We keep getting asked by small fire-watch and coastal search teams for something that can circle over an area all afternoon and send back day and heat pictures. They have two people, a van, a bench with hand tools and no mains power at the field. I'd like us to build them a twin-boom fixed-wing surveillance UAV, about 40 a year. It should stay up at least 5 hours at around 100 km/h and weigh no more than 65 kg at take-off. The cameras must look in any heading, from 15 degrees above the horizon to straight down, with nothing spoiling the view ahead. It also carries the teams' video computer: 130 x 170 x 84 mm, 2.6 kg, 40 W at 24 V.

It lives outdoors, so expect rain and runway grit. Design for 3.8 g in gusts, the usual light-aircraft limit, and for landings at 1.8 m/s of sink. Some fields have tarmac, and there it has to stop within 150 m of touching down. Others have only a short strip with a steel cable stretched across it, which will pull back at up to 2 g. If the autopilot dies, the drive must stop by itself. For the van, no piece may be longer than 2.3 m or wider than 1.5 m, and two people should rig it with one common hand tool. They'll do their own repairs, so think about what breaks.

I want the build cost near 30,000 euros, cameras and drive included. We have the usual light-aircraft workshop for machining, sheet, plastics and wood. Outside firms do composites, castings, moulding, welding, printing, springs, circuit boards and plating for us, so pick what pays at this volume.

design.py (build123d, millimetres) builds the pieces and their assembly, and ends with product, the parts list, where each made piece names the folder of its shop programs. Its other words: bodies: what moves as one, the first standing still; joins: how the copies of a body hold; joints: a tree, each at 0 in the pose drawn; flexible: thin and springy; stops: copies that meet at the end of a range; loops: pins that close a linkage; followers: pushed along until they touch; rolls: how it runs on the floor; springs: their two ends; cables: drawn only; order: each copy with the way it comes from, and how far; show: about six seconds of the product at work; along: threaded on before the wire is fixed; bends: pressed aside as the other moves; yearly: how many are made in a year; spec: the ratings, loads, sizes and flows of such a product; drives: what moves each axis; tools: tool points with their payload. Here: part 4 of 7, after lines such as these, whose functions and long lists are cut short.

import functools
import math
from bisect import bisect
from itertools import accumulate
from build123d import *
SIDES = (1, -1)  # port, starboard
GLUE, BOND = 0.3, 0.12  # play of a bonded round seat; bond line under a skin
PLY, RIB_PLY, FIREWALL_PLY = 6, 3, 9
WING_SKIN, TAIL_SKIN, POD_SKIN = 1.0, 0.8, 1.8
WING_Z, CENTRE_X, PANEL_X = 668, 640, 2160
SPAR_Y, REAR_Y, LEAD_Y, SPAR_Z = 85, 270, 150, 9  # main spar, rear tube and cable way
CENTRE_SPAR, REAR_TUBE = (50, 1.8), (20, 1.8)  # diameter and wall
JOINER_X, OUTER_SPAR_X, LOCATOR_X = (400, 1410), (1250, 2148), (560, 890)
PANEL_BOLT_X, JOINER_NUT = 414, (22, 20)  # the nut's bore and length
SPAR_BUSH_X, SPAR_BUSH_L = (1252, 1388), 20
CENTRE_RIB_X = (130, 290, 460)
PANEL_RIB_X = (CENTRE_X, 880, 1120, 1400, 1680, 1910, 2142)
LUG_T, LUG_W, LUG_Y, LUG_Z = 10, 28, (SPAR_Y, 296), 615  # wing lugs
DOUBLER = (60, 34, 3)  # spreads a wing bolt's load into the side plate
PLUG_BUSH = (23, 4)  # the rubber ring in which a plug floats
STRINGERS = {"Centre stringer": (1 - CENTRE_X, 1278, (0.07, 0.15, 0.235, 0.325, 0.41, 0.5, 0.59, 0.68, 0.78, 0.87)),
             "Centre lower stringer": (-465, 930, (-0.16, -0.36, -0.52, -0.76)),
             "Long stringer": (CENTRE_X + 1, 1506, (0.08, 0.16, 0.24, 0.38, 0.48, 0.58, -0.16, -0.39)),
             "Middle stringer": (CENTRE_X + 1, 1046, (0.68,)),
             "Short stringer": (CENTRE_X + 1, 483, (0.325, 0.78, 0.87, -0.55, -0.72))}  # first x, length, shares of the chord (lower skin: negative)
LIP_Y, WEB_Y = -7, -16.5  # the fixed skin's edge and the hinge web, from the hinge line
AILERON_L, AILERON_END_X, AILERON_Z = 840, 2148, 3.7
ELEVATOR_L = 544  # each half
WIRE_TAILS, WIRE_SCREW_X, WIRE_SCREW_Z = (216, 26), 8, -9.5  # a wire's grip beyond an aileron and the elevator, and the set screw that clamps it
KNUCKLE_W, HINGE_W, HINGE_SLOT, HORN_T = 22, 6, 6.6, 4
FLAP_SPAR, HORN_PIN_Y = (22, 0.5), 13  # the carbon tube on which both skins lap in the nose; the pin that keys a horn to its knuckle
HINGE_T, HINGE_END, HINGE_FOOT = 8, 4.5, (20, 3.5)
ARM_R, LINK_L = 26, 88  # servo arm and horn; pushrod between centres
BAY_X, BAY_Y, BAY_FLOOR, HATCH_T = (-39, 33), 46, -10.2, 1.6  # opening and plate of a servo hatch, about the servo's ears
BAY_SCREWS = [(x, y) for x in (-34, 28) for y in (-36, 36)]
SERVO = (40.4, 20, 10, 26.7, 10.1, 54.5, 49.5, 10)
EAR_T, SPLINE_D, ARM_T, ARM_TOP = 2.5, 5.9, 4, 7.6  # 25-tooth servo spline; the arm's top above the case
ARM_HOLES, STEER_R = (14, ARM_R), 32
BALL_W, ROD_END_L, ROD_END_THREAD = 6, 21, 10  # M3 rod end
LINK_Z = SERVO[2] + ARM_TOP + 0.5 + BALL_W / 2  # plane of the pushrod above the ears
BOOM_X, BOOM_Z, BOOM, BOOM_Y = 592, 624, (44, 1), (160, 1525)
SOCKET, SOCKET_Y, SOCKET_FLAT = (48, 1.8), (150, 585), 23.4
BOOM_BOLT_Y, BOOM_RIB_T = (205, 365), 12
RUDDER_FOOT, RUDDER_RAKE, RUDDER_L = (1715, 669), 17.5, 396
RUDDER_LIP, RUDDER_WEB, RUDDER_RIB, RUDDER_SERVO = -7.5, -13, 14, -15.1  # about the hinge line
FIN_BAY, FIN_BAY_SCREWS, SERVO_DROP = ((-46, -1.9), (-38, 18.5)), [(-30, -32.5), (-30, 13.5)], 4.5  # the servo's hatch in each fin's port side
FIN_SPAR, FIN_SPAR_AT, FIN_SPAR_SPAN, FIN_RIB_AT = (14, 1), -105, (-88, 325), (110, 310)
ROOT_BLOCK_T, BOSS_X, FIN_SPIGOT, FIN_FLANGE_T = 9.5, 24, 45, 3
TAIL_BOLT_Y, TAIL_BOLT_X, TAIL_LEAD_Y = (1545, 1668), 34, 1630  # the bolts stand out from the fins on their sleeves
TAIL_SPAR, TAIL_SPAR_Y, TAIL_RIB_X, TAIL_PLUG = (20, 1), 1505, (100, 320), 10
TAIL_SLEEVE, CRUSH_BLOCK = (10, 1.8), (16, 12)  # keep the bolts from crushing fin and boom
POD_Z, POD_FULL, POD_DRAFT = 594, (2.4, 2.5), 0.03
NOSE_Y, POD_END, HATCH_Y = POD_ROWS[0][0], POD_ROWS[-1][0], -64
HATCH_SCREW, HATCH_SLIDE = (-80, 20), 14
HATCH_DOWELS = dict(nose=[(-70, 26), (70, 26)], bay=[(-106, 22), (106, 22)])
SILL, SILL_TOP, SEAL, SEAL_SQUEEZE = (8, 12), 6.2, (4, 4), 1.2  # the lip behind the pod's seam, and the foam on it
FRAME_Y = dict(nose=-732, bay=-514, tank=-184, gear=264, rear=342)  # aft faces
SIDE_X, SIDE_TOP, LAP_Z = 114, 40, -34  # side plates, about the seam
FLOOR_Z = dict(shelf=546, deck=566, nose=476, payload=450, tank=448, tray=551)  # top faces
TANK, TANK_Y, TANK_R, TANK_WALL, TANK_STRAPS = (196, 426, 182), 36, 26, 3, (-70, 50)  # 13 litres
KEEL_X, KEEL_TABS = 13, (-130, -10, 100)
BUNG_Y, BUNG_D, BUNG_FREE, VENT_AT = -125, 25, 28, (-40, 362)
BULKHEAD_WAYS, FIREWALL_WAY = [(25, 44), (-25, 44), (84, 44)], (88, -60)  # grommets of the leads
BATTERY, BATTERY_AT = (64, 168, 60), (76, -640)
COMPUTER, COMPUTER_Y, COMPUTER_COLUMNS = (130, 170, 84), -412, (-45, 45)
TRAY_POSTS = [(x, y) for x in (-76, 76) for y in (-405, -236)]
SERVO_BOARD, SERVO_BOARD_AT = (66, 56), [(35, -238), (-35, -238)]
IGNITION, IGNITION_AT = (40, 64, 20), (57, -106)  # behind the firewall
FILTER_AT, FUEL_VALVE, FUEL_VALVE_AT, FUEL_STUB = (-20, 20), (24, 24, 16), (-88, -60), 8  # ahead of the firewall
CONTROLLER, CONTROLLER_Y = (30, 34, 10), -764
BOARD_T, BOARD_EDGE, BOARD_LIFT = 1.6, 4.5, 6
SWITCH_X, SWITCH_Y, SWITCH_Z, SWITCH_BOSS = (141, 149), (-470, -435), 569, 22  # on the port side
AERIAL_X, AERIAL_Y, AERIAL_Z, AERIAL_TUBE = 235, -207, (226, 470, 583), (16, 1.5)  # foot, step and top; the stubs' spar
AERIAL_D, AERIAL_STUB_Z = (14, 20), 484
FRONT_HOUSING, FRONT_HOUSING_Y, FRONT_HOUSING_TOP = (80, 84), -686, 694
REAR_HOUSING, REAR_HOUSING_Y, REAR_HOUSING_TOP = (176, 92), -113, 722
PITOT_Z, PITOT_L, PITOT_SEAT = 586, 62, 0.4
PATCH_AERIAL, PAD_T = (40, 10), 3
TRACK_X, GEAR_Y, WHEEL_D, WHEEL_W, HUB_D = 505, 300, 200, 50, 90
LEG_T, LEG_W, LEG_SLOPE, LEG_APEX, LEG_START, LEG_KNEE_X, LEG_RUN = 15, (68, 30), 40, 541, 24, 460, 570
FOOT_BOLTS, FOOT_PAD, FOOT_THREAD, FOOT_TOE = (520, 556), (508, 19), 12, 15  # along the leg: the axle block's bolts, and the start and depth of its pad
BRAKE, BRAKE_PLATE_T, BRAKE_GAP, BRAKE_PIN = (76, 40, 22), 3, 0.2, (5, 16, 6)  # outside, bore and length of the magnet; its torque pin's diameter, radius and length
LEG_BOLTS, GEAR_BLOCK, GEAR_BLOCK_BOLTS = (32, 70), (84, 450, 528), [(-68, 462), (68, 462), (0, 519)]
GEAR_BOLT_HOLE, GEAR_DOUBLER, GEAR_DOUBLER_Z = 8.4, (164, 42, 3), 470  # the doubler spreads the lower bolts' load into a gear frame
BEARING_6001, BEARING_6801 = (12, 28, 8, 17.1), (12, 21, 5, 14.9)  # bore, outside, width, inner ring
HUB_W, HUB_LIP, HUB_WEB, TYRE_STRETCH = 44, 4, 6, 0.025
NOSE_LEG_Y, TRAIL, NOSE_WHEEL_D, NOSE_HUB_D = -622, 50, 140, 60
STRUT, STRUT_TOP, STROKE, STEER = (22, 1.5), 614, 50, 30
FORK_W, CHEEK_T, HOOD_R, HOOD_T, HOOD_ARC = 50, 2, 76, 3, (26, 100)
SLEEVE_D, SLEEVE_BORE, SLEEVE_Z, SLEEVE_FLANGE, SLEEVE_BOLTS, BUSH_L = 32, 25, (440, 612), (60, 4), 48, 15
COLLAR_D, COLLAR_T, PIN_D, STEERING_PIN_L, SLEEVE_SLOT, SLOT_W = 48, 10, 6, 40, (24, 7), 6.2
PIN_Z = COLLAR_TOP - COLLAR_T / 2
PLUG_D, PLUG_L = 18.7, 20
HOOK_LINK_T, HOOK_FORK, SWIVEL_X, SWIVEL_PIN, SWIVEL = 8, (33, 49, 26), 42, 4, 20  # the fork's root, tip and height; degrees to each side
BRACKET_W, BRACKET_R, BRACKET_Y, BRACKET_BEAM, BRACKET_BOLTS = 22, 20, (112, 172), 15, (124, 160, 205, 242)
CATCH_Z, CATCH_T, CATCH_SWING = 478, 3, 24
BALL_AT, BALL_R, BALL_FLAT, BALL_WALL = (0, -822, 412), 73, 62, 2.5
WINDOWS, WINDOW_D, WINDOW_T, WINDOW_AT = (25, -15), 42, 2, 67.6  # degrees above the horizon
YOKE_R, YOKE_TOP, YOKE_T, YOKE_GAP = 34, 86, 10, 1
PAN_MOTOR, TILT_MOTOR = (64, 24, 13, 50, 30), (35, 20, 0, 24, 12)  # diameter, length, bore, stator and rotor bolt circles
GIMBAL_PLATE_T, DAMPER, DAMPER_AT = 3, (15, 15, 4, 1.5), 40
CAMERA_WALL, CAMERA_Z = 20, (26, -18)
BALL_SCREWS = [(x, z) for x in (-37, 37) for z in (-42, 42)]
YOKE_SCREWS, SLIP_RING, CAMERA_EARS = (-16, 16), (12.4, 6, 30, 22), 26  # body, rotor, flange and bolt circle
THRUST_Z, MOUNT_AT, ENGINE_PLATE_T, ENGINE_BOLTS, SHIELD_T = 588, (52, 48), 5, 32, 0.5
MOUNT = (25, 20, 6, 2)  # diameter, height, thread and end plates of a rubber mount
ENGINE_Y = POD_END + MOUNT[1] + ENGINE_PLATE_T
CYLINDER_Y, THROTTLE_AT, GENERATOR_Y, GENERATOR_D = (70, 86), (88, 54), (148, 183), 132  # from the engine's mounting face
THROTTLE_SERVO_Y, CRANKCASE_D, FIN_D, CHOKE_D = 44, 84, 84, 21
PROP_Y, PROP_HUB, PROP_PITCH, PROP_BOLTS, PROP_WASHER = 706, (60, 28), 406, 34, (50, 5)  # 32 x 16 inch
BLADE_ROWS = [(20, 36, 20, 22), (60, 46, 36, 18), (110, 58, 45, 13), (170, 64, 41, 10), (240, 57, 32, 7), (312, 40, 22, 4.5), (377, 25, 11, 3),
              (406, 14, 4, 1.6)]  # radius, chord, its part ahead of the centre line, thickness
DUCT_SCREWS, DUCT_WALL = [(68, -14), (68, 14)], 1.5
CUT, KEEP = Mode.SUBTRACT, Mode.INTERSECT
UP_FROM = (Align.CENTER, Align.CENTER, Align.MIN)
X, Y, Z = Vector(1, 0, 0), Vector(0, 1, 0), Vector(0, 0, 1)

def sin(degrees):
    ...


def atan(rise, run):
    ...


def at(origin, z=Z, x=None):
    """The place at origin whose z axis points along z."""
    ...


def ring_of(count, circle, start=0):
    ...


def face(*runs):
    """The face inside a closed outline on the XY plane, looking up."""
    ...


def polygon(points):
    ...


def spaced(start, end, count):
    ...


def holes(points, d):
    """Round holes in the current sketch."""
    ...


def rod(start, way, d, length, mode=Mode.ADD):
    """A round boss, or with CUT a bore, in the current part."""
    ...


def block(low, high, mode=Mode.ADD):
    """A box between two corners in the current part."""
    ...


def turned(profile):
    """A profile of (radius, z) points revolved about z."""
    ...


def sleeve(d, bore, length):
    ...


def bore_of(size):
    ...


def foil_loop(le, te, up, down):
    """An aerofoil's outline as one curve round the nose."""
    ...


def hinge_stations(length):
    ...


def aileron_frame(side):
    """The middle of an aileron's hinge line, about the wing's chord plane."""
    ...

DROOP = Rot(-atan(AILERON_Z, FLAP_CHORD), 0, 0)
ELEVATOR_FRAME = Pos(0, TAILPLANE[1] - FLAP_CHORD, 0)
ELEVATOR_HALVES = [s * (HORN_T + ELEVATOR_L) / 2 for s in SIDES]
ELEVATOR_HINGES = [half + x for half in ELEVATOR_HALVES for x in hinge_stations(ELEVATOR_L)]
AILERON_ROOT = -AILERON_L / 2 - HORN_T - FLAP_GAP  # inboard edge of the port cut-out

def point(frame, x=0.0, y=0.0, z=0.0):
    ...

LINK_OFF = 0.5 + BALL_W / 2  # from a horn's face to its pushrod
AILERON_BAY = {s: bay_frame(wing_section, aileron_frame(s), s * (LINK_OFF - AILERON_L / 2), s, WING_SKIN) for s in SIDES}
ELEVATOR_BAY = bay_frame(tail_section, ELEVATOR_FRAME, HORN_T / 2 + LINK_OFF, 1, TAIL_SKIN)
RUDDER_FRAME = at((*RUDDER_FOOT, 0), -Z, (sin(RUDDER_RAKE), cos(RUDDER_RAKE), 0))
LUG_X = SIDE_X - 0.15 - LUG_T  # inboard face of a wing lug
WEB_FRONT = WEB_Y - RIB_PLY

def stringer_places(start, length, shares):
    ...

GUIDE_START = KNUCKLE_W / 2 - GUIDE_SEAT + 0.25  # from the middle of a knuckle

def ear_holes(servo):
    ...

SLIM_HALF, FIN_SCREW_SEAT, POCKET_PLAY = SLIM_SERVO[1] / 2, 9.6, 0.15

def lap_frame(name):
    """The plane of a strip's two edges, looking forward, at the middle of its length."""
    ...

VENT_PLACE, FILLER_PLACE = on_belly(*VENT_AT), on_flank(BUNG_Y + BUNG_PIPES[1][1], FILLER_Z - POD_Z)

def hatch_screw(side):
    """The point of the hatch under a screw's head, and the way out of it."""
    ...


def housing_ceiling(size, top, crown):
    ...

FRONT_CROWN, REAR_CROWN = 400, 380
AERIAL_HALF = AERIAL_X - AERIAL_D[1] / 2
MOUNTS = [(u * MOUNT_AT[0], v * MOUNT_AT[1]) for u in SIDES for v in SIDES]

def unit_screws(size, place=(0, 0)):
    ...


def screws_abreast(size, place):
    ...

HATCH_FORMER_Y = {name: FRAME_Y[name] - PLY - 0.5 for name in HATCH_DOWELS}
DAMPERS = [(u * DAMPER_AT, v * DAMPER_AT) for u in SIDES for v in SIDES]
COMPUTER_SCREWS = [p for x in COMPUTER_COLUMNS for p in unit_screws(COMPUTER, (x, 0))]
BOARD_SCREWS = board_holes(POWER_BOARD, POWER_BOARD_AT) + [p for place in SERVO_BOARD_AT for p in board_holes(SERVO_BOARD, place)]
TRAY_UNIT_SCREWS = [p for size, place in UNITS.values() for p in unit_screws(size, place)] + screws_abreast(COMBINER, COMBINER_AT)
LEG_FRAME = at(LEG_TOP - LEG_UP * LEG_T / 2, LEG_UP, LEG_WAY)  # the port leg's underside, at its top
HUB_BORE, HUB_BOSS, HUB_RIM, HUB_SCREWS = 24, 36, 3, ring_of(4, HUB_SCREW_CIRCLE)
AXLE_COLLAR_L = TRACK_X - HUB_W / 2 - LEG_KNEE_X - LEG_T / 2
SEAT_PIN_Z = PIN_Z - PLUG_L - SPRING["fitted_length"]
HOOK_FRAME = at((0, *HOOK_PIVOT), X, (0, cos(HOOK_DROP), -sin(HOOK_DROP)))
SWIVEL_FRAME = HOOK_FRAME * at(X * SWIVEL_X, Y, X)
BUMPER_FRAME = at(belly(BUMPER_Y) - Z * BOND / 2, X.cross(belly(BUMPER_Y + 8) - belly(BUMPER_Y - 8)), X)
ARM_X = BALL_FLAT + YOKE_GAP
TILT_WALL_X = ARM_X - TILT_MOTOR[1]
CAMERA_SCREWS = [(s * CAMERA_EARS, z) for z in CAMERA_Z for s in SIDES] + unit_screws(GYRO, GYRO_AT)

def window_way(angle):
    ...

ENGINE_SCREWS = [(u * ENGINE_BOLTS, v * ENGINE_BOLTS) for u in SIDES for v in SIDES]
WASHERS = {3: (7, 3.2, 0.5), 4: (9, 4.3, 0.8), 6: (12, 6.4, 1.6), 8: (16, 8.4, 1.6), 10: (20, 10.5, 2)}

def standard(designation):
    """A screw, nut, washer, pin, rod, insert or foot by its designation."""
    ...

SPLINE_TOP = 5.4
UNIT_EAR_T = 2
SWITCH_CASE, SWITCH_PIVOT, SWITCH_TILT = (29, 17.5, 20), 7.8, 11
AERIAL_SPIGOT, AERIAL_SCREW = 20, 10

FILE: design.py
def dipole():
    """A sleeve dipole, fed and carried at its step by a spigot that points to -x."""
    low, step, top = (z - AERIAL_STUB_Z for z in AERIAL_Z)
    thin, thick = AERIAL_D[0] / 2, AERIAL_D[1] / 2
    with BuildPart() as aerial:
        add(turned([(0, low), (thin, low), (thin, step - 3), (thick, step), (thick, top), (0, top)]))
        rod((0, 0, 0), -X, bore_of(AERIAL_TUBE) - 0.2, thick + AERIAL_SPIGOT)
        rod((-thick - AERIAL_SCREW, 0, -AERIAL_TUBE[0] / 2), Z, 3, 9, CUT)
    return aerial.part


PITOT_NIPPLES, PITOT_TAIL = (1.8, -1.8), -22  # total and static pressure


def pitot_tube():
    """The inner tube takes the total pressure, and the room round it the static pressure of four side holes."""
    with BuildPart() as probe:
        add(turned([(0, -14), (3.5, -14), (3.5, 0), (7, 0), (2, 24), (1.5, PITOT_L - 3), (1, PITOT_L), (0, PITOT_L)]))
        for x in PITOT_NIPPLES:
            rod((x, 0, PITOT_TAIL), Z, 2.2, 9)
        rod(Z * -12, Z, 1, PITOT_L + 12, CUT)
        add(Pos(0, 0, -7) * sleeve(2.4, 1.6, 49), mode=CUT)
        for x, y in ring_of(4, 2):
            rod((x, y, 40), (x, y, 0), 0.6, 2, CUT)
        for x, z, reach in zip(PITOT_NIPPLES, (-11, -5), (1.8, 0.8)):
            rod((x, 0, PITOT_TAIL), Z, 1.1, z + 1 - PITOT_TAIL, CUT)
            rod((x, 0, z), (-x, 0, 0), 0.8, reach, CUT)
    return probe.part


MOTOR_GAP, MOTOR_THREAD = 0.5, 6


def motor_half(motor, rotor):
    """The stator, or the rotor, of a gimbal motor; the face that it is screwed on lies on z = 0."""
    d, length, bore, *circles = motor
    half, spigot = length / 2 - MOTOR_GAP / 2, bore / 2 + 3
    with BuildPart() as part:
        Cylinder(d / 2, half, align=UP_FROM)
        if rotor:
            rod(Z * half, Z, 2 * spigot, MOTOR_GAP + 3)
        else:
            rod(Z * half, -Z, 2 * spigot + 0.1, 3.05, CUT)
        if bore:
            rod((0, 0, 0), Z, bore, length, CUT)
        for x, y in motor_screws(motor, rotor):
            rod((x, y, 0), Z, 3, MOTOR_THREAD, CUT)
    return part.part


def motor_screws(motor, rotor):
    return ring_of(4, motor[4 if rotor else 3], 0 if motor == PAN_MOTOR and not rotor else 45)


SLIP_RING_L, SLIP_FLANGE_T = 20, 2.4


def slip_ring_body():
    with BuildPart() as body:
        rod((0, 0, 0), -Z, SLIP_RING[0], SLIP_RING_L)
        rod((0, 0, 0), Z, SLIP_RING[2], SLIP_FLANGE_T)
        rod(Z * -SLIP_RING_L, Z, SLIP_RING[1] + 0.1, 8, CUT)
        for x, y in ring_of(2, SLIP_RING[3], 45):
            rod((x, y, 0), Z, 3.2, SLIP_FLANGE_T, CUT)
    return body.part


def slip_ring_rotor():
    with BuildPart() as rotor:
        rod(Z * (7.95 - SLIP_RING_L), -Z, SLIP_RING[1], 20)
    return rotor.part


def camera(body, lens):
    """Looks along z from its ears."""
    with BuildPart() as part:
        Box(*body, align=UP_FROM)
        rod(Z * body[2], Z, *lens)
        with BuildSketch():
            RectangleRounded(2 * CAMERA_EARS + 8, 10, 3)
            holes([(s * CAMERA_EARS, 0) for s in SIDES], 3.2)
        extrude(amount=UNIT_EAR_T)
    return part.part


DAY_CAMERA, THERMAL_CAMERA = ((40, 30, 52), (28, 17)), ((36, 36, 48), (26, 24))


def disc(d, t):
    with BuildPart() as part:
        Cylinder(d / 2, t, align=UP_FROM)
    return part.part


# The engine lies along y from its mounting face.
COLLECTOR, COLLECTOR_AT, PORT_X, HEAD_X, ENGINE_THREAD = (44, 236), (78, -94), 98, 134, 13
EXHAUST_D, EXHAUST_BEND, EXHAUST_LOOP = 18, 19, (-100, 139, 40)  # the pipe, its bends, and the centre of its expansion loop
SILENCER, SILENCER_AT, SILENCER_CONE = (50, 128), (-142, 174, 19), 42
SILENCER_RIBS, SILENCER_RIB, TAILPIPE_L, STAY_D = 4, (20, 3.5), 50, 10  # a rib's pitch and height
SHAFT_D, HUB_Y, HUB_FLANGE_T, CARBURETTOR = 24, PROP_Y - PROP_HUB[1] / 2 - ENGINE_Y, 14, (36, 72)
THROTTLE_FRAME = at((0, THROTTLE_SERVO_Y, THROTTLE_AT[1]), Y, X)


def exhaust_pipe():
    """Rises from the collector behind the starboard cylinder and loops over into the silencer, whose stay stands on the cylinder's head."""
    (x, y, z), r, inlet = EXHAUST_LOOP, EXHAUST_BEND, Vector(SILENCER_AT)
    head, lug = Vector(20 - HEAD_X, CYLINDER_Y[1], -10), inlet + Vector(-SILENCER[1] / 2, 0, -SILENCER[0] / 2 - 8)
    with BuildPart() as pipe:
        with BuildLine() as path:
            FilletPolyline((x + r, *COLLECTOR_AT), (x + r, y, COLLECTOR_AT[1]), (x + r, y, z), radius=r)
            ThreePointArc((x + r, y, z), (x, y, z + r), (x - r, y, z))
            FilletPolyline((x - r, y, z), (x - r, y, inlet.Z), (x - r, inlet.Y, inlet.Z), inlet, radius=r - 3)
        sweep(Face(Wire.make_circle(EXHAUST_D / 2, Plane((x + r, *COLLECTOR_AT), z_dir=Y))), path.wire())
    with BuildPart() as stay:
        rod(head, lug - head, STAY_D, (lug - head).length)
        rod(lug - Z * 7, Z, STAY_D + 4, 20)
        add(silencer(), mode=CUT)
    return [pipe.part, stay.part]


@functools.cache
def silencer():
    """A cone and a ribbed drum along -x; its tailpipe points down."""
    (d, length), (pitch, high) = SILENCER, SILENCER_RIB
    ribs = [(d / 2 + high * sin(45 * k) ** 2, SILENCER_CONE + pitch * k / 4) for k in range(4 * SILENCER_RIBS + 1)]
    with BuildPart() as drum:
        revolve(at(SILENCER_AT, -X, -Z) * Plane.XZ.location * face([(0, 0), (EXHAUST_D / 2 + 2, 0)], ribs, [(d / 2 - 8, length), (0, length)]), Axis(SILENCER_AT, X))
        rod(Vector(SILENCER_AT) - X * (length - 26), -Z, EXHAUST_D, TAILPIPE_L)
        rod(Vector(SILENCER_AT) - X * (length - 26), -Z, EXHAUST_D - 2, TAILPIPE_L, CUT)
    return drum.part


def engine_case():
    with BuildPart() as engine:
        with BuildSketch(Plane.XZ):
            RectangleRounded(CRANKCASE_D, CRANKCASE_D, 10)
        extrude(amount=-ENGINE_THREAD - 2)
        rod((0, 0, 0), Y, CRANKCASE_D, GENERATOR_Y[0] - 20)
        rod((0, 0, 0), Y, 50, GENERATOR_Y[0] + 2)
        rod(Y * (GENERATOR_Y[0] + 2), Y, GENERATOR_D - 14, 22)  # the generator's stator
        for side, y in zip(SIDES, CYLINDER_Y):
            rod(Y * y, side * X, 58, HEAD_X)
            for x in spaced(56, HEAD_X - 3, 9):
                rod((side * x, y, 0), side * X, FIN_D, 3)
            rod((side * HEAD_X, y, 0), side * X, 20, 34)  # plug cap
            rod((side * PORT_X, y, 0), -Z, 24, -COLLECTOR_AT[1])
        rod((-COLLECTOR[1] / 2, *COLLECTOR_AT), X, *COLLECTOR)
        add(exhaust_pipe())
        rod((0, THROTTLE_AT[0], 0), Z, CARBURETTOR[0] + 4, CRANKCASE_D / 2 + 1)
        for x in {x for x, _ in ear_holes(SERVO)}:  # the throttle servo's posts
            block((x - 4.2, THROTTLE_SERVO_Y + EAR_T, 10), (x + 4.2, THROTTLE_SERVO_Y + EAR_T + 9, THROTTLE_AT[1] + SERVO[1] / 2))
        for x, z in ear_holes(SERVO):
            rod(point(THROTTLE_FRAME, x, z, EAR_T), Y, 3, 9, CUT)
        for x, z in ENGINE_SCREWS:
            rod((x, 0, z), Y, 6, ENGINE_THREAD, CUT)
        rod(Y * (GENERATOR_Y[0] - 20), Y, SHAFT_D + 0.1, 60, CUT)
    return engine.part


def carburettor():
    y, z = THROTTLE_AT
    with BuildPart() as body:
        with BuildSketch(Plane.XY.offset(CRANKCASE_D / 2 + 1)):
            with Locations((0, y)):
                RectangleRounded(CARBURETTOR[0], CARBURETTOR[0], 6)
            holes([(0, y)], CHOKE_D)
        extrude(amount=CARBURETTOR[1] - CRANKCASE_D / 2 - 1)
        rod((0, y - CARBURETTOR[0], z), Y, 5.1, 2 * CARBURETTOR[0], CUT)
        rod((-CARBURETTOR[0] / 2, y, z), -X, 5, 10)  # fuel inlet
    return body.part


def throttle_valve():
    """The butterfly on its spindle, whose coupling takes the servo's spline."""
    start = THROTTLE_SERVO_Y + SERVO[2] + 2 - THROTTLE_AT[0]
    with BuildPart() as valve:
        Cylinder((CHOKE_D - 0.6) / 2, 1)
        rod(Y * start, Y, 5, CARBURETTOR[0] / 2 - start)
        rod(Y * start, Y, 11, -start - CARBURETTOR[0] / 2 - 0.3)
        rod(Y * start, Y, SPLINE_D, SPLINE_TOP, CUT)
    return valve.part


def crankshaft():
    with BuildPart() as shaft:
        rod(Y * (GENERATOR_Y[0] - 19.9), Y, SHAFT_D, HUB_Y - GENERATOR_Y[0] + 19.9)
        rod(Y * HUB_Y, -Y, PROP_HUB[0], HUB_FLANGE_T)
        rod(Y * HUB_Y, Y, 10, PROP_HUB[1] + PROP_WASHER[1] + 14)
        for x, z in ring_of(6, PROP_BOLTS):
            rod((x, HUB_Y, z), -Y, 5, HUB_FLANGE_T, CUT)
    return shaft.part


def generator_rotor():
    r, (front, rear) = GENERATOR_D / 2, GENERATOR_Y
    with BuildPart() as bell:
        revolve(polygon([(r, front), (r, rear - 3), (r - 3, rear), (20, rear), (20, rear + 14), (SHAFT_D / 2, rear + 14), (SHAFT_D / 2, rear - 5), (r - 6, rear - 5), (r - 6, front)]), Axis.Y)
    return bell.part


def propeller():
    """Turns right-handed about z, and pulls along it."""
    section = lambda r, chord, ahead, t: (Pos(r, 0, 0) * Rot(min(atan(PROP_PITCH, 2 * math.pi * r), 38), 0, 0) * Rot(0, 0, 180) * Plane.YZ.location
                                   * foil_loop(-ahead, chord - ahead, 0.7 * t, 0.3 * t))
    blade = Solid.make_loft([section(*row) for row in BLADE_ROWS])
    with BuildPart() as prop:
        Cylinder(PROP_HUB[0] / 2, PROP_HUB[1])
        with PolarLocations(0, 2):
            add(blade)
        for side in SIDES:
            rod(Z * side * PROP_HUB[1] / 2, side * Z, PROP_HUB[0] + 4, 20, CUT)
        for (x, y), d in [((0, 0), 10.1)] + [(p, 5.3) for p in ring_of(6, PROP_BOLTS)]:
            rod((x, y, -PROP_HUB[1]), Z, d, 2 * PROP_HUB[1], CUT)
    return prop.part


# ---------------------------------------------------------------- places: the port copies of each piece come first

WING, POD, TAIL, BALL, ENGINE = Pos(0, 0, WING_Z), Pos(0, 0, POD_Z), Pos(0, 0, BOOM_Z), Pos(*BALL_AT), Pos(0, ENGINE_Y, THRUST_Z)
ACROSS, FORWARD, OVER = Plane.YZ.location, Plane.XZ.location, Rot(0, 180, 0)


def rib_at(x, thickness, side):
    return Pos(x if side > 0 else -x - thickness, 0, 0) * ACROSS


def spanwise(side, x, y, z=SPAR_Z):
    return at((side * x, y, z), side * X, side * Y)


def along_boom(side, y):
    return at((side * BOOM_X, y, BOOM_Z), Y, -X)


def frame_at(aft):
    return POD * Pos(0, aft, 0) * FORWARD


def on_floor(name, x=0.0, y=0.0, z=0.0):
    return Pos(x, y, FLOOR_Z[name] + z)


def pattern(frame, points, z=0.0, way=Z):
    return [frame * at((x, y, z), way) for x, y in points]


def lifted(places, z):
    return [place * Pos(0, 0, z) for place in places]


def aimed(servo, way):
    """A servo's output, turned so that its arm points along way."""
    return at(servo.position, servo.z_axis.direction, way)


def pushrod(arm, pivot, radius):
    """The ball on a servo's arm; x runs parallel to the line from the servo's axis to the pivot of what it moves."""
    normal, reach = arm.z_axis.direction, pivot - arm.position
    return at(point(arm, radius, 0, LINK_Z), normal, reach - normal * reach.dot(normal))


HINGES = [WING * aileron_frame(s) for s in SIDES] + [TAIL * ELEVATOR_FRAME]
SURFACES = [HINGES[0] * DROOP, HINGES[1] * DROOP, HINGES[2]]
HORNS = [surface * Pos(-s * (AILERON_L + HORN_T) / 2, 0, 0) for surface, s in zip(SURFACES, (*SIDES, 0))]
BAYS = [WING * AILERON_BAY[s] for s in SIDES] + [TAIL * ELEVATOR_BAY]
FINS = [Pos(s * BOOM_X, 0, 0) * ACROSS for s in SIDES]
RUDDERS = [fin * RUDDER_FRAME for fin in FINS]
RUDDER_SERVOS = [rudder * Pos(RUDDER_SERVO, 0, 0) * ACROSS for rudder in RUDDERS]
NOSE_LEG = Pos(0, NOSE_LEG_Y, 0)
STEERING_SERVO = on_floor("deck", 0, NOSE_LEG_Y - LINK_L) * Rot(0, 0, -90)
FIREWALL = at((0, POD_END - FIREWALL_PLY, POD_Z), -Y, X)  # its front face
CATCH_SERVO = FIREWALL * Pos(0, CATCH_Z - POD_Z)
SERVOS = [bay * ACROSS for bay in BAYS] + [STEERING_SERVO, CATCH_SERVO]  # ailerons, elevator, steering, hook catch
ARMS = [aimed(servo, way) for servo, way in zip(SERVOS, [-surface.z_axis.direction for surface in SURFACES] + [X, -Z])]
LINKS = [pushrod(arm, pivot.position, radius) for arm, pivot, radius in zip(ARMS, SURFACES + [NOSE_LEG], [ARM_R] * 3 + [STEER_R])]
LINK_ENDS = [end for link in LINKS for end in (link, link * Pos(LINK_L, 0, 0) * Rot(0, 0, 180))]
PUSHROD_L = 64
LEGS = [Pos(0, GEAR_Y, 0) * Rot(0, 0, 90 - 90 * s) * LEG_FRAME for s in SIDES]
AXLES = [at((s * (LEG_KNEE_X + LEG_T / 2), GEAR_Y, WHEEL_D / 2), s * X) for s in SIDES]
BRAKES = [aimed(axle, Z) for axle in AXLES]
FORK = at((FORK_W / 2, NOSE_LEG_Y + TRAIL, NOSE_WHEEL_D / 2), -X, -Y)
HUBS = lifted(AXLES, AXLE_COLLAR_L + HUB_W / 2) + lifted([FORK], FORK_W / 2)
WHEEL_BEARINGS = [hub * turn * Pos(0, 0, HUB_W / 2 - BEARING_6001[2]) for hub in HUBS for turn in (Location(), OVER)]
PAN_ROTOR = BALL * Pos(0, 0, YOKE_TOP)
GIMBAL_PLATE = PAN_ROTOR * Pos(0, 0, PAN_MOTOR[1])
SLIP_RING_AT = GIMBAL_PLATE * Pos(0, 0, GIMBAL_PLATE_T)
TILT_STATOR, TILT_ROTOR, TILT_BEARING = BALL * at(X * ARM_X, -X, Y), BALL * at(X * TILT_WALL_X, X, Y), BALL * at(-X * BALL_FLAT, X)
CAMERA_FACE = BALL * at(Y * CAMERA_WALL, -Y, X)
DAMPER_PLACES = pattern(SLIP_RING_AT, DAMPERS)
ENGINE_PLATE = ENGINE * FORWARD
MOUNT_PLACES = pattern(ENGINE_PLATE, MOUNTS, ENGINE_PLATE_T)
PROPELLER = at((0, PROP_Y, THRUST_Z), -Y, X)
PROP_FACE = PROPELLER * Pos(0, 0, -PROP_HUB[1] / 2 - PROP_WASHER[1]) * OVER
TANK_BUNG = on_floor("tank", 0, BUNG_Y, TANK[2])
CONTROLLER_PLACE = on_floor("shelf", 0, CONTROLLER_Y) * Rot(0, 0, 90)
SWITCHES = [at((SWITCH_X[0], y, SWITCH_Z), X, Y) for y in SWITCH_Y]
GNSS_Z = (housing_ceiling(FRONT_HOUSING, FRONT_HOUSING_TOP, FRONT_CROWN), housing_ceiling(REAR_HOUSING, REAR_HOUSING_TOP, REAR_CROWN))
HATCH_SEATS = [POD * at(*hatch_screw(s)) for s in SIDES]
COUPLINGS = [*[WING * spanwise(s, CENTRE_X, LEAD_Y) for s in SIDES], *[along_boom(s, BOOM_Y[0]) for s in SIDES], TAIL * spanwise(-1, BOSS_X - BOOM_X, TAIL_LEAD_Y, 0)]

DOUBLERS = [at((s * (SIDE_X + PLY), y, LUG_Z), s * X, Y) for s in SIDES for y in LUG_Y]
GEAR_FACES = [at((0, FRAME_Y["gear"] - PLY, 0), -Y, X), at((0, FRAME_Y["rear"], 0), Y, -X)]
VENT, FILLER = POD * at(*VENT_PLACE), POD * at(*FILLER_PLACE)
FILTER, VALVE = FIREWALL * Pos(*FILTER_AT) * Rot(0, 0, 90), FIREWALL * Pos(*FUEL_VALVE_AT)
IGNITION_PLACE = at((IGNITION_AT[0], POD_END + SHIELD_T, POD_Z + IGNITION_AT[1]), Y, Z)
PITOT = at((0, NOSE_Y + PITOT_SEAT, PITOT_Z), -Y, X)
SPRING_SEAT = NOSE_LEG * Pos(0, 0, SEAT_PIN_Z + PLUG_L / 2)
WIRE_SCREWS = [hinge * at((s * (end + WIRE_SCREW_X), 0, WIRE_SCREW_Z), -Z)
               for hinge, s, end in zip(HINGES + HINGES[2:], SIDES * 2, [AILERON_L / 2] * 2 + [ELEVATOR_L + HORN_T / 2] * 2)]

WOOD_INSERTS = {**{f"Servo frame-{k + 1}": pattern(bay, BAY_SCREWS, BAY_FLOOR, -Z) for k, bay in enumerate(BAYS)},
                "Avionics tray-1": pattern(on_floor("tray"), BOARD_SCREWS + TRAY_UNIT_SCREWS),
                "Payload floor-1": pattern(on_floor("payload", 0, COMPUTER_Y), COMPUTER_SCREWS),
                "Gimbal shelf-1": pattern(CONTROLLER_PLACE, unit_screws(CONTROLLER))}
INSERT_HOSTS = [host for host, places in WOOD_INSERTS.items() for _ in places]

BOLT_SEATS = {
    "wing": lifted(DOUBLERS, DOUBLER[2]),
    "gear": [seat for side in GEAR_FACES for seat in pattern(side, GEAR_BLOCK_BOLTS[2:])],
    "gear doubler": [seat for side in GEAR_FACES for seat in pattern(side, GEAR_BLOCK_BOLTS[:2], GEAR_DOUBLER[2])],
    "leg": [leg * Pos(x, 0, LEG_T) for leg in LEGS for x in LEG_BOLTS],
    "axle": [axle * Pos(0, 0, -LEG_T) * OVER for axle in AXLES],
    "sleeve": pattern(on_floor("deck", 0, NOSE_LEG_Y), ring_of(4, SLEEVE_BOLTS, 45), -PLY, -Z),
    "shelf": lifted(DAMPER_PLACES, DAMPER[1] + PLY),
    "firewall": lifted(MOUNT_PLACES, MOUNT[1] + FIREWALL_PLY),
    "plate": pattern(ENGINE_PLATE, MOUNTS, 0, -Z)}


def over_washers(name, d):
    return lifted(BOLT_SEATS[name], WASHERS[d][2])


PLACES = {
    "Centre rib": [WING * rib_at(x, RIB_PLY, s) for s in SIDES for x in CENTRE_RIB_X] + [WING * rib_at(-RIB_PLY / 2, RIB_PLY, 1)],
    **{name: [WING * place for place in stringer_places(*row)] for name, row in STRINGERS.items()},
    "Centre end rib": [WING * rib_at(CENTRE_X - PLY, PLY, s) for s in SIDES],
    "Wing lug rib": [WING * rib_at(LUG_X, LUG_T, s) for s in SIDES],
    "Boom rib": [WING * rib_at(BOOM_X - BOOM_RIB_T / 2, BOOM_RIB_T, s) for s in SIDES],
    "Panel root rib": [WING * rib_at(PANEL_RIB_X[0], PLY, s) for s in SIDES],
    **{f"Panel rib {letter}": [WING * rib_at(x, RIB_PLY, s) for s in SIDES] for letter, x in zip("ABCDE", PANEL_RIB_X[1:])},
    "Panel tip rib": [WING * rib_at(PANEL_RIB_X[6], PLY, s) for s in SIDES],
    "Wing joiner": [WING * spanwise(s, JOINER_X[0], SPAR_Y) for s in SIDES],
    "Joiner nut": [WING * spanwise(s, PANEL_BOLT_X - JOINER_NUT[1] / 2, SPAR_Y) for s in SIDES],
    "Spar bush": [WING * spanwise(s, x, SPAR_Y) for s in SIDES for x in SPAR_BUSH_X],
    "Outer spar": [WING * spanwise(s, OUTER_SPAR_X[0], SPAR_Y) for s in SIDES],
    "Locating tube": [WING * spanwise(s, LOCATOR_X[0], REAR_Y) for s in SIDES],
    "Aileron web": [HINGES[0] * Pos(0, WEB_Y, 0) * FORWARD, HINGES[1] * at(Y * WEB_FRONT, Y, -X)],
    "Aileron riblet": [hinge * rib_at(AILERON_ROOT - RIB_PLY, RIB_PLY, s) for hinge, s in zip(HINGES, SIDES)],
    "Aileron skin": [surface * turn for surface in SURFACES[:2] for turn in (Location(), OVER)],
    "Aileron hinge wire": [surface * spanwise(s, -AILERON_L / 2 - HORN_T, 0, 0) for surface, s in zip(SURFACES, SIDES)],
    "Aileron wire guide": [surface * spanwise(s, x + GUIDE_START, 0, 0) for surface, s in zip(SURFACES, SIDES) for x in hinge_stations(AILERON_L)[:2]],
    "Elevator wire guide": [SURFACES[2] * spanwise(s, (HORN_T + KNUCKLE_W) / 2 + GUIDE_START, 0, 0) for s in SIDES],
    "Elevator skin": [SURFACES[2] * Pos(x, 0, 0) * turn for x in ELEVATOR_HALVES for turn in (Location(), OVER)],
    "Knuckle rib": [surface * Pos(s * x, 0, 0) for surface, s in zip(SURFACES, SIDES) for x in hinge_stations(AILERON_L)[1:]]
                   + [SURFACES[2] * Pos(s * (ELEVATOR_HALVES[0] + hinge_stations(ELEVATOR_L)[1]), 0, 0) for s in SIDES]
                   + [horn * Pos(s * (HORN_T + KNUCKLE_W) / 2, 0, 0) for horn, s in zip(HORNS + HORNS[2:], SIDES * 2)],
    "Control horn": [horn * rib_at(-HORN_T / 2, HORN_T, 1) for horn in HORNS],
    "Aileron spar": [surface * spanwise(s, x + (KNUCKLE_W + 1) / 2, 0, 0) for surface, s in zip(SURFACES, SIDES) for x in hinge_stations(AILERON_L)[:2]],
    "Elevator spar": [SURFACES[2] * spanwise(s, (HORN_T + 1) / 2 + KNUCKLE_W, 0, 0) for s in SIDES],
    "Hinge lug": [hinge * Pos(x, 0, -HINGE_T / 2) for hinge, stations in zip(HINGES, [hinge_stations(AILERON_L)] * 2 + [ELEVATOR_HINGES]) for x in stations],
    "Servo frame": lifted(BAYS, BAY_FLOOR),
    "Servo hatch": BAYS,
    "Servo": SERVOS[:3],
    "Servo arm": ARMS[:3],
    "Rod end": LINK_ENDS,
    "Rod end ball": LINK_ENDS,
    "Boom socket": [along_boom(s, SOCKET_Y[0]) for s in SIDES],
    "Boom nose": [Pos(s * BOOM_X, 0, BOOM_Z) for s in SIDES],
    "Boom": [along_boom(s, BOOM_Y[0]) for s in SIDES],
    "Boom bulkhead": [along_boom(s, BOOM_Y[0]) for s in SIDES],
    "Crush block": [along_boom(s, y - CRUSH_BLOCK[1] / 2) for s in SIDES for y in BOOM_BOLT_Y],
    "Tail bolt sleeve": [TAIL * spanwise(s, BOOM_X - BOSS_X, y, 0) for s in SIDES for y in TAIL_BOLT_Y],
    "Connector socket": COUPLINGS,
    "Connector plug": COUPLINGS,
    "Plug bush": lifted(COUPLINGS, PLY - PLUG_BUSH[1]),
    "Fin port skin": FINS,
    "Fin root fitting": FINS,
    "Fin block": FINS,
    "Fin nose strip": [fin * lap_frame("fin") for fin in FINS],
    "Rudder nose strip": [rudder * lap_frame("rudder") for rudder in RUDDERS],
    "Fin hatch": FINS,
    "Fin head block": FINS,
    "Fin spar": [rudder * at((FIN_SPAR_SPAN[0], FIN_SPAR_AT, 0), X) for rudder in RUDDERS],
    "Fin lower rib": [rudder * Pos(FIN_RIB_AT[0], 0, 0) * ACROSS for rudder in RUDDERS],
    "Fin upper rib": [rudder * Pos(FIN_RIB_AT[1], 0, 0) * ACROSS for rudder in RUDDERS],
    "Fin web": [rudder * Pos(0, RUDDER_WEB, 0) * FORWARD for rudder in RUDDERS],
    "Rudder port skin": RUDDERS,
    "Rudder starboard skin": RUDDERS,
    "Rudder foot rib": RUDDERS,
    "Rudder head rib": [rudder * Pos(RUDDER_L, 0, 0) for rudder in RUDDERS],
    "Rudder servo": RUDDER_SERVOS,
    "Rudder servo output": RUDDER_SERVOS,
    "Rudder coupling": RUDDER_SERVOS,
    "Tailplane rib": [TAIL * rib_at(x, RIB_PLY, s) for s in SIDES for x in TAIL_RIB_X],
    "Side plate": [POD * rib_at(SIDE_X, PLY, s) for s in SIDES],
    "Pod sill": [POD * Pos(0, 0, SILL_TOP - SILL[1]), POD * Pos(0, 0, SILL_TOP) * OVER],
    "Hatch seal": [POD * Pos(0, 0, SILL_TOP), POD * Pos(0, 0, SILL_TOP + SEAL[1]) * OVER],
    "Firewall grommet": pattern(frame_at(POD_END), [FIREWALL_WAY]),
    "Bulkhead grommet": pattern(frame_at(FRAME_Y["tank"]), BULKHEAD_WAYS),
    "Firewall sleeve": lifted(MOUNT_PLACES, MOUNT[1]),
    "Firewall washer": BOLT_SEATS["firewall"],
    "Servo board": [on_floor("tray", *place, BOARD_LIFT) for place in SERVO_BOARD_AT],
    "Wood insert": [place for places in WOOD_INSERTS.values() for place in places],
    "Keel": [POD * rib_at(KEEL_X, PLY, s) for s in SIDES],
    "Wing bolt doubler": DOUBLERS,
    "Gear frame doubler": [side * Pos(0, GEAR_DOUBLER_Z) for side in GEAR_FACES],
    "Hatch lug": [POD * Pos(0, HATCH_SCREW[0], 0) * Rot(0, 0, 90 - 90 * s) for s in SIDES],
    "GNSS aerial": [Pos(0, y, z - PATCH_AERIAL[1]) for y, z in zip((FRONT_HOUSING_Y, REAR_HOUSING_Y), GNSS_Z)],
    "Dipole": [Pos(s * AERIAL_X, AERIAL_Y, AERIAL_STUB_Z) * Rot(0, 0, 90 - 90 * s) for s in SIDES],

    "Battery": [on_floor("deck", s * BATTERY_AT[0], BATTERY_AT[1]) for s in SIDES],
    "Battery strap": [on_floor("deck", s * BATTERY_AT[0], BATTERY_AT[1]) for s in SIDES],
    "Tank strap": [on_floor("tank", 0, y) for y in TANK_STRAPS],
    "Tray post": pattern(on_floor("payload"), TRAY_POSTS),
    "Board spacer": pattern(on_floor("tray"), BOARD_SCREWS),
    "Switch": SWITCHES,
    "Switch lever": [switch * Pos(0, 0, SWITCH_PIVOT) * Rot(0, -SWITCH_TILT, 0) for switch in SWITCHES],
    "Panel nut": lifted(SWITCHES, SWITCH_X[1] - SWITCH_X[0]) + lifted([FILLER], POD_SKIN + BOND),
    "Main leg": LEGS,
    "Main axle": AXLES,
    "Axle block": [Pos(0, GEAR_Y, 0) * Rot(0, 0, 90 - 90 * s) * Pos(0, LEG_W[1] / 2, 0) * FORWARD for s in SIDES],
    "Main axle collar": lifted(AXLES, BRAKE_PLATE_T),
    "Brake magnet": BRAKES,
    "Brake armature": BRAKES,
    "Main hub": HUBS[:2],
    "Main hub flange": lifted(HUBS[:2], HUB_W / 2 - HUB_LIP),
    "Main tyre": HUBS[:2],
    "Bearing spacer": lifted(HUBS, BEARING_6001[2] - HUB_W / 2),
    "Wheel bearing inner ring": WHEEL_BEARINGS,
    "Wheel bearing outer ring": WHEEL_BEARINGS,
    "Nose axle collar": [FORK, FORK * Pos(0, 0, (FORK_W + HUB_W) / 2)],
    "Fork cheek": [FORK * Pos(0, 0, z) for z in (-CHEEK_T, FORK_W)],
    "Strut bush": [NOSE_LEG * Pos(0, 0, z) for z in (SLEEVE_Z[1] - BUSH_L, SLEEVE_Z[0])],
    "Spring plug": [NOSE_LEG * at(Z * (z - PLUG_L / 2), Z, Y) for z in (PIN_Z, SEAT_PIN_Z)],
    "Steering pin": [NOSE_LEG * at((0, STEERING_PIN_L / 2, PIN_Z), Y, -X)],
    "Seat pin": [NOSE_LEG * at((0, STRUT[0] / 2, SEAT_PIN_Z), Y, X)],
    "Hook pin": [HOOK_FRAME * Pos(0, 0, BRACKET_W / 2) * Rot(0, 0, -90)],
    "Swivel pin": lifted([SWIVEL_FRAME], HOOK_FORK[2] / 2),
    **{f"{name} window": [BALL * at(window_way(a) * WINDOW_AT, window_way(a))] for name, a in zip(("Day", "Thermal"), WINDOWS)},
    "Damper plate": [place * end for place in DAMPER_PLACES for end in (Location(), Pos(0, 0, DAMPER[1]) * OVER)],
    "Damper rubber": DAMPER_PLACES,
    "Engine mount plate": [place * end for place in MOUNT_PLACES for end in (Location(), Pos(0, 0, MOUNT[1]) * OVER)],
    "Engine mount rubber": MOUNT_PLACES,
    "Cooling duct": [ENGINE, ENGINE * OVER]}

HARDWARE = {  # designation and places
    "Wing bolt, nylon patch": ("ISO4762 M6x20", over_washers("wing", 6)),
    "Wing bolt washer": ("ISO7089 M6", BOLT_SEATS["wing"]),
    "Panel bolt, nylon patch": ("ISO7380 M6x12", [WING * at((s * PANEL_BOLT_X, SPAR_Y, SPAR_Z - CENTRE_SPAR[0] / 2), -Z) for s in SIDES]),
    "Boom bolt, nylon patch": ("ISO7380 M6x60", [at((s * BOOM_X, y, BOOM_Z - SOCKET[0] / 2), -Z) for s in SIDES for y in BOOM_BOLT_Y]),
    "Tail bolt, nylon patch": ("ISO4762 M6x70", [TAIL * spanwise(s, BOOM_X + TAIL_BOLT_X, y, 0) for s in SIDES for y in TAIL_BOLT_Y]),
    "Tail insert": ("INSERT M6x12", [TAIL * spanwise(s, BOOM_X - BOSS_X, y, 0) for s in SIDES for y in TAIL_BOLT_Y]),
    "Rudder pin": ("ISO2338 3x16", [rudder * at(X * (RUDDER_L - 8), X) for rudder in RUDDERS]),
    "Servo screw": ("TAPPING 2.9x9.5", [place for servo in SERVOS for place in pattern(servo, ear_holes(SERVO), EAR_T)]),
    "Hinge wire insert": ("INSERT M3x6", WIRE_SCREWS),
    "Hinge wire screw, nylon patch": ("ISO4026 M3x8", WIRE_SCREWS),
    "Fin hatch screw": ("TAPPING 2.9x9.5", [place for rudder in RUDDERS for place in pattern(rudder, FIN_BAY_SCREWS, -FIN_SCREW_SEAT, -Z)]),
    "Servo hatch screw, nylon patch": ("ISO7380 M3x6", [place for bay in BAYS for place in pattern(bay, BAY_SCREWS, BAY_FLOOR - HATCH_T, -Z)]),
    "Pushrod": (f"ROD M3x{PUSHROD_L}", [link * at(X * (LINK_L + PUSHROD_L) / 2, X) for link in LINKS]),
    "Pushrod nut": ("ISO4032 M3", [end * at(X * ROD_END_L, X) for end in LINK_ENDS]),
    "Ball washer": ("ISO7089 M3", lifted(LINK_ENDS, -LINK_OFF)),
    "Arm screw, thread lock": ("ISO7380 M3x10", lifted(LINKS + LINK_ENDS[-1:], BALL_W / 2)),
    "Horn pin": ("ISO2338 3x16", [horn * spanwise(s, x, HORN_PIN_Y, 0) for horn, s, x in zip(HORNS, (*SIDES, 1), (-HORN_T / 2, -HORN_T / 2, -8))]),
    "Horn screw": ("ISO7380 M3x16", lifted(LINK_ENDS[1:6:2], BALL_W / 2)),
    "Horn nut": ("ISO10511 M3", [end * at(-Z * (LINK_OFF + HORN_T), -Z) for end in LINK_ENDS[1:6:2]]),
    "Gear block bolt, thread lock": ("ISO7380 M8x25", BOLT_SEATS["gear doubler"] + over_washers("gear", 8)),
    "Gear block washer": ("ISO7089 M8", BOLT_SEATS["gear"]),
    "Leg bolt, thread lock": ("ISO4762 M8x30", over_washers("leg", 8)),
    "Leg washer": ("ISO7089 M8", BOLT_SEATS["leg"]),
    "Axle block bolt, thread lock": ("ISO7380 M6x25", [leg * Pos(x, 0, LEG_T) for leg in LEGS for x in FOOT_BOLTS]),
    "Hub screw, thread lock": ("ISO10642 M3x14", [place for hub in HUBS for place in pattern(hub, HUB_SCREWS, HUB_W / 2)]),
    "Axle nut": ("ISO10511 M10", over_washers("axle", 10)),
    "Axle washer": ("ISO7089 M10", BOLT_SEATS["axle"]),
    "Nose axle screw, thread lock": ("ISO7380 M6x12", [FORK * at(-Z * CHEEK_T, -Z), FORK * Pos(0, 0, FORK_W + CHEEK_T)]),
    "Sleeve screw": ("ISO7380 M4x16", pattern(on_floor("deck", 0, NOSE_LEG_Y), ring_of(4, SLEEVE_BOLTS, 45), SLEEVE_FLANGE[1])),
    "Sleeve washer": ("ISO7089 M4", BOLT_SEATS["sleeve"]),
    "Sleeve nut": ("ISO10511 M4", over_washers("sleeve", 4)),
    "Hook bracket screw, thread lock": ("ISO10642 M5x16", pattern(on_floor("tank"), [(0, y) for y in BRACKET_BOLTS])),
    "Hook bumper": ("FOOT 16x12", [BUMPER_FRAME]),
    "Catch screw, thread lock": ("ISO7380 M3x6", pattern(ARMS[4], [(r, 0) for r in ARM_HOLES], SERVO[2] + ARM_TOP + CATCH_T)),
    "Hatch dowel": ("ISO2338 6x16", [place for name, y in HATCH_FORMER_Y.items() for place in pattern(frame_at(y), HATCH_DOWELS[name], PLY, -Z)]),
    "Hatch screw, nylon patch": ("ISO7380 M4x10", HATCH_SEATS),
    "Hatch insert": ("INSERT M4x8", lifted(HATCH_SEATS, -POD_SKIN - 0.3)),
    "Dipole screw, thread lock": ("ISO7380 M3x6", [at((s * (AERIAL_HALF - AERIAL_SCREW), AERIAL_Y, AERIAL_STUB_Z - AERIAL_TUBE[0] / 2), -Z) for s in SIDES]),
    "Post foot screw, nylon patch": ("ISO7380 M4x12", pattern(on_floor("payload"), TRAY_POSTS, -PLY, -Z)),
    "Post head screw, nylon patch": ("ISO7380 M4x12", pattern(on_floor("tray"), TRAY_POSTS)),
    "Board screw, nylon patch": ("ISO7380 M3x12", pattern(on_floor("tray"), BOARD_SCREWS, BOARD_LIFT + BOARD_T)),
    "Tray unit screw, nylon patch": ("ISO7380 M3x8", pattern(on_floor("tray"), TRAY_UNIT_SCREWS, UNIT_EAR_T)),
    "Computer screw, nylon patch": ("ISO7380 M3x8", pattern(on_floor("payload", 0, COMPUTER_Y), COMPUTER_SCREWS, UNIT_EAR_T)),
    "Controller screw, nylon patch": ("ISO7380 M3x8", pattern(CONTROLLER_PLACE, unit_screws(CONTROLLER), UNIT_EAR_T)),
    "Firewall unit screw": ("TAPPING 2.9x9.5", pattern(IGNITION_PLACE, unit_screws(IGNITION), UNIT_EAR_T) + pattern(FIREWALL, screws_abreast(FUEL_VALVE, FUEL_VALVE_AT) + [FILTER_AT], UNIT_EAR_T)),
    "Shelf screw, nylon patch": ("ISO7380 M4x10", over_washers("shelf", 4)),
    "Shelf washer": ("ISO7089 M4", BOLT_SEATS["shelf"]),
    "Damper screw, thread lock": ("ISO7380 M4x6", pattern(GIMBAL_PLATE, DAMPERS, 0, -Z)),
    "Pan stator screw, thread lock": ("ISO7380 M3x8", pattern(SLIP_RING_AT, motor_screws(PAN_MOTOR, False))),
    "Pan rotor screw, nylon patch": ("ISO4762 M3x8", pattern(PAN_ROTOR, motor_screws(PAN_MOTOR, True), -3, -Z)),
    "Slip ring screw, nylon patch": ("ISO7380 M3x5", pattern(SLIP_RING_AT, ring_of(2, SLIP_RING[3], 45), SLIP_FLANGE_T)),
    "Tilt stator screw, nylon patch": ("ISO4762 M3x8", pattern(TILT_STATOR, motor_screws(TILT_MOTOR, False), -3, -Z)),
    "Tilt rotor screw, nylon patch": ("ISO4762 M3x8", pattern(TILT_ROTOR, motor_screws(TILT_MOTOR, True), -4, -Z)),
    "Yoke screw": ("TAPPING 2.9x9.5", [BALL * at((-ARM_X - 3, y, YOKE_TOP - YOKE_T / 2), -X) for y in YOKE_SCREWS]),
    "Camera screw": ("TAPPING 2.9x9.5", pattern(CAMERA_FACE, CAMERA_SCREWS, UNIT_EAR_T)),
    "Ball cover screw": ("TAPPING 2.9x9.5", pattern(BALL * FORWARD, BALL_SCREWS, 3)),
    "Firewall bolt, thread lock": ("ISO4762 M6x16", over_washers("firewall", 6)),
    "Engine plate bolt, thread lock": ("ISO4762 M6x12", over_washers("plate", 6)),
    "Engine plate washer": ("ISO7089 M6", BOLT_SEATS["plate"]),
    "Engine bolt, thread lock": ("ISO4762 M6x16", pattern(ENGINE_PLATE, ENGINE_SCREWS, ENGINE_PLATE_T)),
    "Duct screw, thread lock": ("ISO7380 M4x8", pattern(ENGINE_PLATE, [(s * x, z) for s in SIDES for x, z in DUCT_SCREWS], -3, -Z)),
    "Throttle servo screw, thread lock": ("ISO4762 M3x10", pattern(ENGINE * THROTTLE_FRAME, ear_holes(SERVO), 0, -Z)),
    "Propeller bolt, thread lock": ("ISO4762 M5x45", pattern(PROP_FACE, ring_of(6, PROP_BOLTS))),
    "Propeller nut": ("ISO10511 M10", [PROP_FACE])}
PLACES |= {name: places for name, (_, places) in HARDWARE.items()}


def hardware(name):
    return standard(HARDWARE[name][0])


# ---------------------------------------------------------------- words for the product

def every(*names):
    return [f"{name}-{k + 1}" for name in names for k in range(len(PLACES.get(name, [name])))]


def share(k, shares, *names):
    """The k-th of that many equal shares of each piece's copies."""
    return [copy for name in names for n, copy in enumerate(every(name)) if n * shares // len(every(name)) == k]


def pick(name, *numbers):
    return [f"{name}-{n}" for n in numbers]


def joined(ones, others, how="glue"):
    return [[one, other, how] for one in ones for other in others]


def paired(ones, others, how="glue"):
    return [[one, other, how] for one, other in zip(ones, others)]


def xyz(vector):
    return [round(c, 5) + 0.0 for c in Vector(vector)]


def put(copies, way=None, travel=30):
    return [{"put": copies} | ({"from": xyz(way), "travel": travel} if way else {})]


def fit(copies, travel=30, sign=1, along=()):
    """Steps that bring each copy in along its own axis, together with its copy of the unit's other part."""
    steps = {}
    for copy in copies:
        name, number = copy.rsplit("-", 1)
        way = tuple(xyz(PLACES[name][int(number) - 1].z_axis.direction * sign))
        steps.setdefault(copy if along else way, {"put": [], "from": list(way), "travel": travel})["put"] += [copy] + [f"{other}-{number}" for other in along]
    return list(steps.values())


def group(name, steps, way=None, travel=30):
    return [{"group": name, "steps": steps}] + put([f"@{name}"], way, travel)


def with_inserts(copy, way, travel):
    inserts = [insert for insert, host in zip(every("Wood insert"), INSERT_HOSTS) if host == copy]
    return group(f"{copy.lower()} with inserts", put([copy]) + fit(inserts, 10, -1), way, travel)


def made(material, finish, *names):
    return {name: {"folder": name.lower().replace(" ", "_"), "material": material, "finish": finish} for name in names}


def bought(what, material, finish, grams, *threads):
    return {"bought": what, "material": material, "finish": finish, "grams": grams} | ({"threads": list(threads)} if threads else {})


def carbon_tube(size, length):
    grams = round(math.pi * (size[0] - size[1]) * size[1] * length * CARBON_DENSITY)
    return bought(f"roll-wrapped carbon fibre tube {size[0]} x {size[1]}, cut to {length:g}", "carbon fibre", "black plastic", grams)


CARBON_DENSITY = 1.55e-3  # g/mm3
PITCH = {3: 0.5, 4: 0.7, 5: 0.8, 6: 1, 8: 1.25, 10: 1.5, 12: 1}


def thread(d, start, way, length, male=False):
    return {"male": male, "d": d, "pitch": PITCH[d], "from": xyz(start), "to": xyz(Vector(start) + way * length)}


def hinge(name, on, place, axis, limits=None, moves=None, **more):
    return {"name": name, "type": "hinge", "on": on, "moves": moves or name, "at": xyz(place), "axis": xyz(axis)} | ({"range": list(limits)} if limits else {}) | more


def lead(d, finish, *points):
    """A cable or hose along straight runs with rounded corners; a body's name among the points holds for those after it."""
    body, corners = "airframe", []
    for p in points:
        if isinstance(p, str):
            body = p
        else:
            corners.append((body, Vector(p)))
    through = []
    for k, ((body, start), (next_body, end)) in enumerate(zip(corners, corners[1:])):
        way, length = (end - start).normalized(), (end - start).length
        first, last = 0 if k == 0 else min(length / 2, 8 * d), length if k == len(corners) - 2 else max(length / 2, length - 8 * d)
        through += [[body, xyz(start + way * first), xyz(way)]] + [[next_body, xyz(start + way * last), xyz(way)]] * (last - first > 0.1)
    return {"d": d, "finish": finish, "through": through}


# ---------------------------------------------------------------- order of assembly

SIDE_NAMES = ("port", "starboard")
LINK_NAMES = ("port aileron", "starboard aileron", "elevator", "steering")
LINK_RANGES = (20, 20, 25, STEER)
SERVO_UNITS = [list(pair) for pair in zip(every("Servo", "Steering servo", "Catch servo"), every("Servo arm", "Servo saver", "Catch servo arm"))]
PANEL_STRINGERS = {"Long stringer": "Panel tip rib", "Middle stringer": "Panel rib D", "Short stringer": "Panel rib B"}  # and the ribs at which they end


def bearing_steps(numbers):
    return fit(pick("Wheel bearing outer ring", *numbers), 15, along=["Wheel bearing inner ring"])


def wheel_steps(k, hub, tyre_copy, axle):
    way = HUBS[k].z_axis.direction
    return (put([hub]) + bearing_steps([2 * k + 2]) + put(pick("Bearing spacer", k + 1), way, 45) + bearing_steps([2 * k + 1])
            + put([tyre_copy], way, 55) + put(every("Main hub flange", "Nose hub flange")[k:k + 1], way, 10) + (put(pick("Brake armature", k + 1), -way, 40) if k < 2 else [])
            + fit(share(k, 3, "Hub screw, thread lock"), 16) + put([axle], way, 105))


def link_steps(k):
    ends, along = (2 * k + 1, 2 * k + 2), LINKS[k].x_axis.direction
    rod_steps = put(pick("Pushrod", k + 1)) + fit(pick("Pushrod nut", *ends), 15, -1)
    for end, way in zip(ends, (-along, along)):
        rod_steps += put(pick("Rod end", end) + pick("Rod end ball", end), way, 15)
    far = fit(pick("Horn screw", k + 1), 20) + fit(pick("Horn nut", k + 1), 10) if k < 3 else fit(pick("Arm screw, thread lock", 5), 15)
    return (fit(pick("Ball washer", *ends), 5) + group(f"{LINK_NAMES[k]} pushrod", rod_steps, LINKS[k].z_axis.direction, 15)
            + fit(pick("Arm screw, thread lock", k + 1), 15) + far)


def servo_steps(k, way, travel=35):
    return put(SERVO_UNITS[k], way, travel) + fit(share(k, 5, "Servo screw"), 12)


def hatch_steps(k):
    up = BAYS[k].z_axis.direction
    return (group(f"{LINK_NAMES[k]} servo hatch", put(pick("Servo hatch", k + 1)) + servo_steps(k, up, 45), -up, 30)
            + fit(share(k, 3, "Servo hatch screw, nylon patch"), 10) + link_steps(k))


def gimbal_steps():
    ball = (put(every("Ball chassis")) + put(every("Tilt motor rotor", "Tilt motor stator"), X, 25) + fit(every("Tilt rotor screw, nylon patch"), 12)
            + put(every("Tilt bearing cup"), -X, 10) + put(every("Tilt bearing outer ring", "Tilt bearing inner ring"), -X, 10)
            + put(every("Day camera", "Thermal camera", "Camera gyro"), -Y, 30) + fit(every("Camera screw"), 10)
            + group("ball cover", put(every("Ball cover")) + fit(every("Day window", "Thermal window"), 10), -Y, 80) + fit(every("Ball cover screw"), 35))
    dampers = [step for k in range(4) for step in put(share(k, 4, "Damper rubber", "Damper plate"), Z, 10)]
    pan = (put(every("Gimbal plate")) + put(every("Gimbal grommet"), Z, 8) + put(every("Pan motor stator", "Pan motor rotor"), -Z, 10) + fit(every("Pan stator screw, thread lock"), 12)
           + put(every("Slip ring", "Slip ring rotor"), Z, 40) + fit(every("Slip ring screw, nylon patch"), 10) + dampers + fit(every("Damper screw, thread lock"), 8))
    return (group("pan unit", pan) + put(every("Gimbal yoke"), -Z, 15) + fit(every("Pan rotor screw, nylon patch"), 20) + group("camera ball", ball, -X, 20)
            + fit(every("Tilt stator screw, nylon patch"), 20) + group("yoke arm", put(every("Gimbal yoke arm")) + put(every("Tilt stub"), X, 10) + put(every("Stub liner"), X, 12), -X, 12) + fit(every("Yoke screw"), 20))


def frame_steps():
    mounts = [step for k in range(4) for step in put(share(k, 4, "Engine mount rubber", "Engine mount plate"), Y, 10)]
    firewall = (put(every("Firewall")) + put(every("Heat shield"), Y, 10) + fit(every("Firewall grommet"), 15) + servo_steps(4, -Y) + put(every("Hook catch"), -Y, 10) + fit(every("Catch screw, thread lock"), 10)
                + put(every("Ignition unit"), Y, 10) + put(every("Fuel valve", "Fuel filter"), -Y, 25) + fit(every("Firewall unit screw"), 12)
                + fit(every("Firewall sleeve"), 12) + mounts + fit(every("Firewall washer"), 5) + fit(every("Firewall bolt, thread lock"), 20))
    guide = (put(every("Nose sleeve")) + put(pick("Strut bush", 1), Z, 20) + put(pick("Strut bush", 2), -Z, 20) + put(every("Nose deck"), -Z, 135)
             + fit(every("Sleeve screw"), 20) + fit(every("Sleeve washer"), 10) + fit(every("Sleeve nut"), 10) + put(every("Nose floor"), -Z, 45))
    lugs = [step for k, s in enumerate(SIDES) for step in group(f"{SIDE_NAMES[k]} hatch lug", put(pick("Hatch lug", k + 1)) + fit(pick("Hatch insert", k + 1), 12), s * X, 10)]
    tank = (put(every("Tank chock"), -Y, 10) + group("tank", put(every("Fuel tank")) + put(every("Tank bung"), Z, 15), Z, 260) + put(every("Tank pad"), Z, 200)
            + [{"put": every("Tank strap"), "in_place": "threaded"}] + fit(every("Bulkhead grommet"), 12))
    sills = [step for k, s in enumerate(SIDES) for step in group(f"{SIDE_NAMES[k]} sill", put(pick("Pod sill", k + 1)) + put(pick("Hatch seal", k + 1), Z, 10), s * X, 20)]
    return (put(every("Tank frame")) + put(every("Tank floor"), Y, 12) + put(every("Front gear frame"), Y, 12) + put(every("Keel"), -Z, 45) + put(every("Hook bracket"), -Z, 20)
            + fit(every("Hook bracket screw, thread lock"), 20) + put(every("Gear block"), Y, 10) + put(every("Rear gear frame"), Y, 10)
            + fit(every("Gear frame doubler", "Gear block washer"), 5) + fit(every("Gear block bolt, thread lock"), 30) + tank + with_inserts("Payload floor-1", -Y, 12)
            + put(every("Tray post"), Z, 10) + fit(every("Post foot screw, nylon patch"), 15) + put(every("Side plate"), Z, 220) + put(every("Bay frame"), -Y, 12)
            + group("firewall", firewall, Y, 45) + group("nose guide", guide, -Y, 12) + put(every("Nose frame"), -Y, 12) + with_inserts("Gimbal shelf-1", -Y, 12) + lugs
            + fit(every("Wing bolt doubler"), 10) + sills + put(every("Bulkhead seal"), Y, 5))
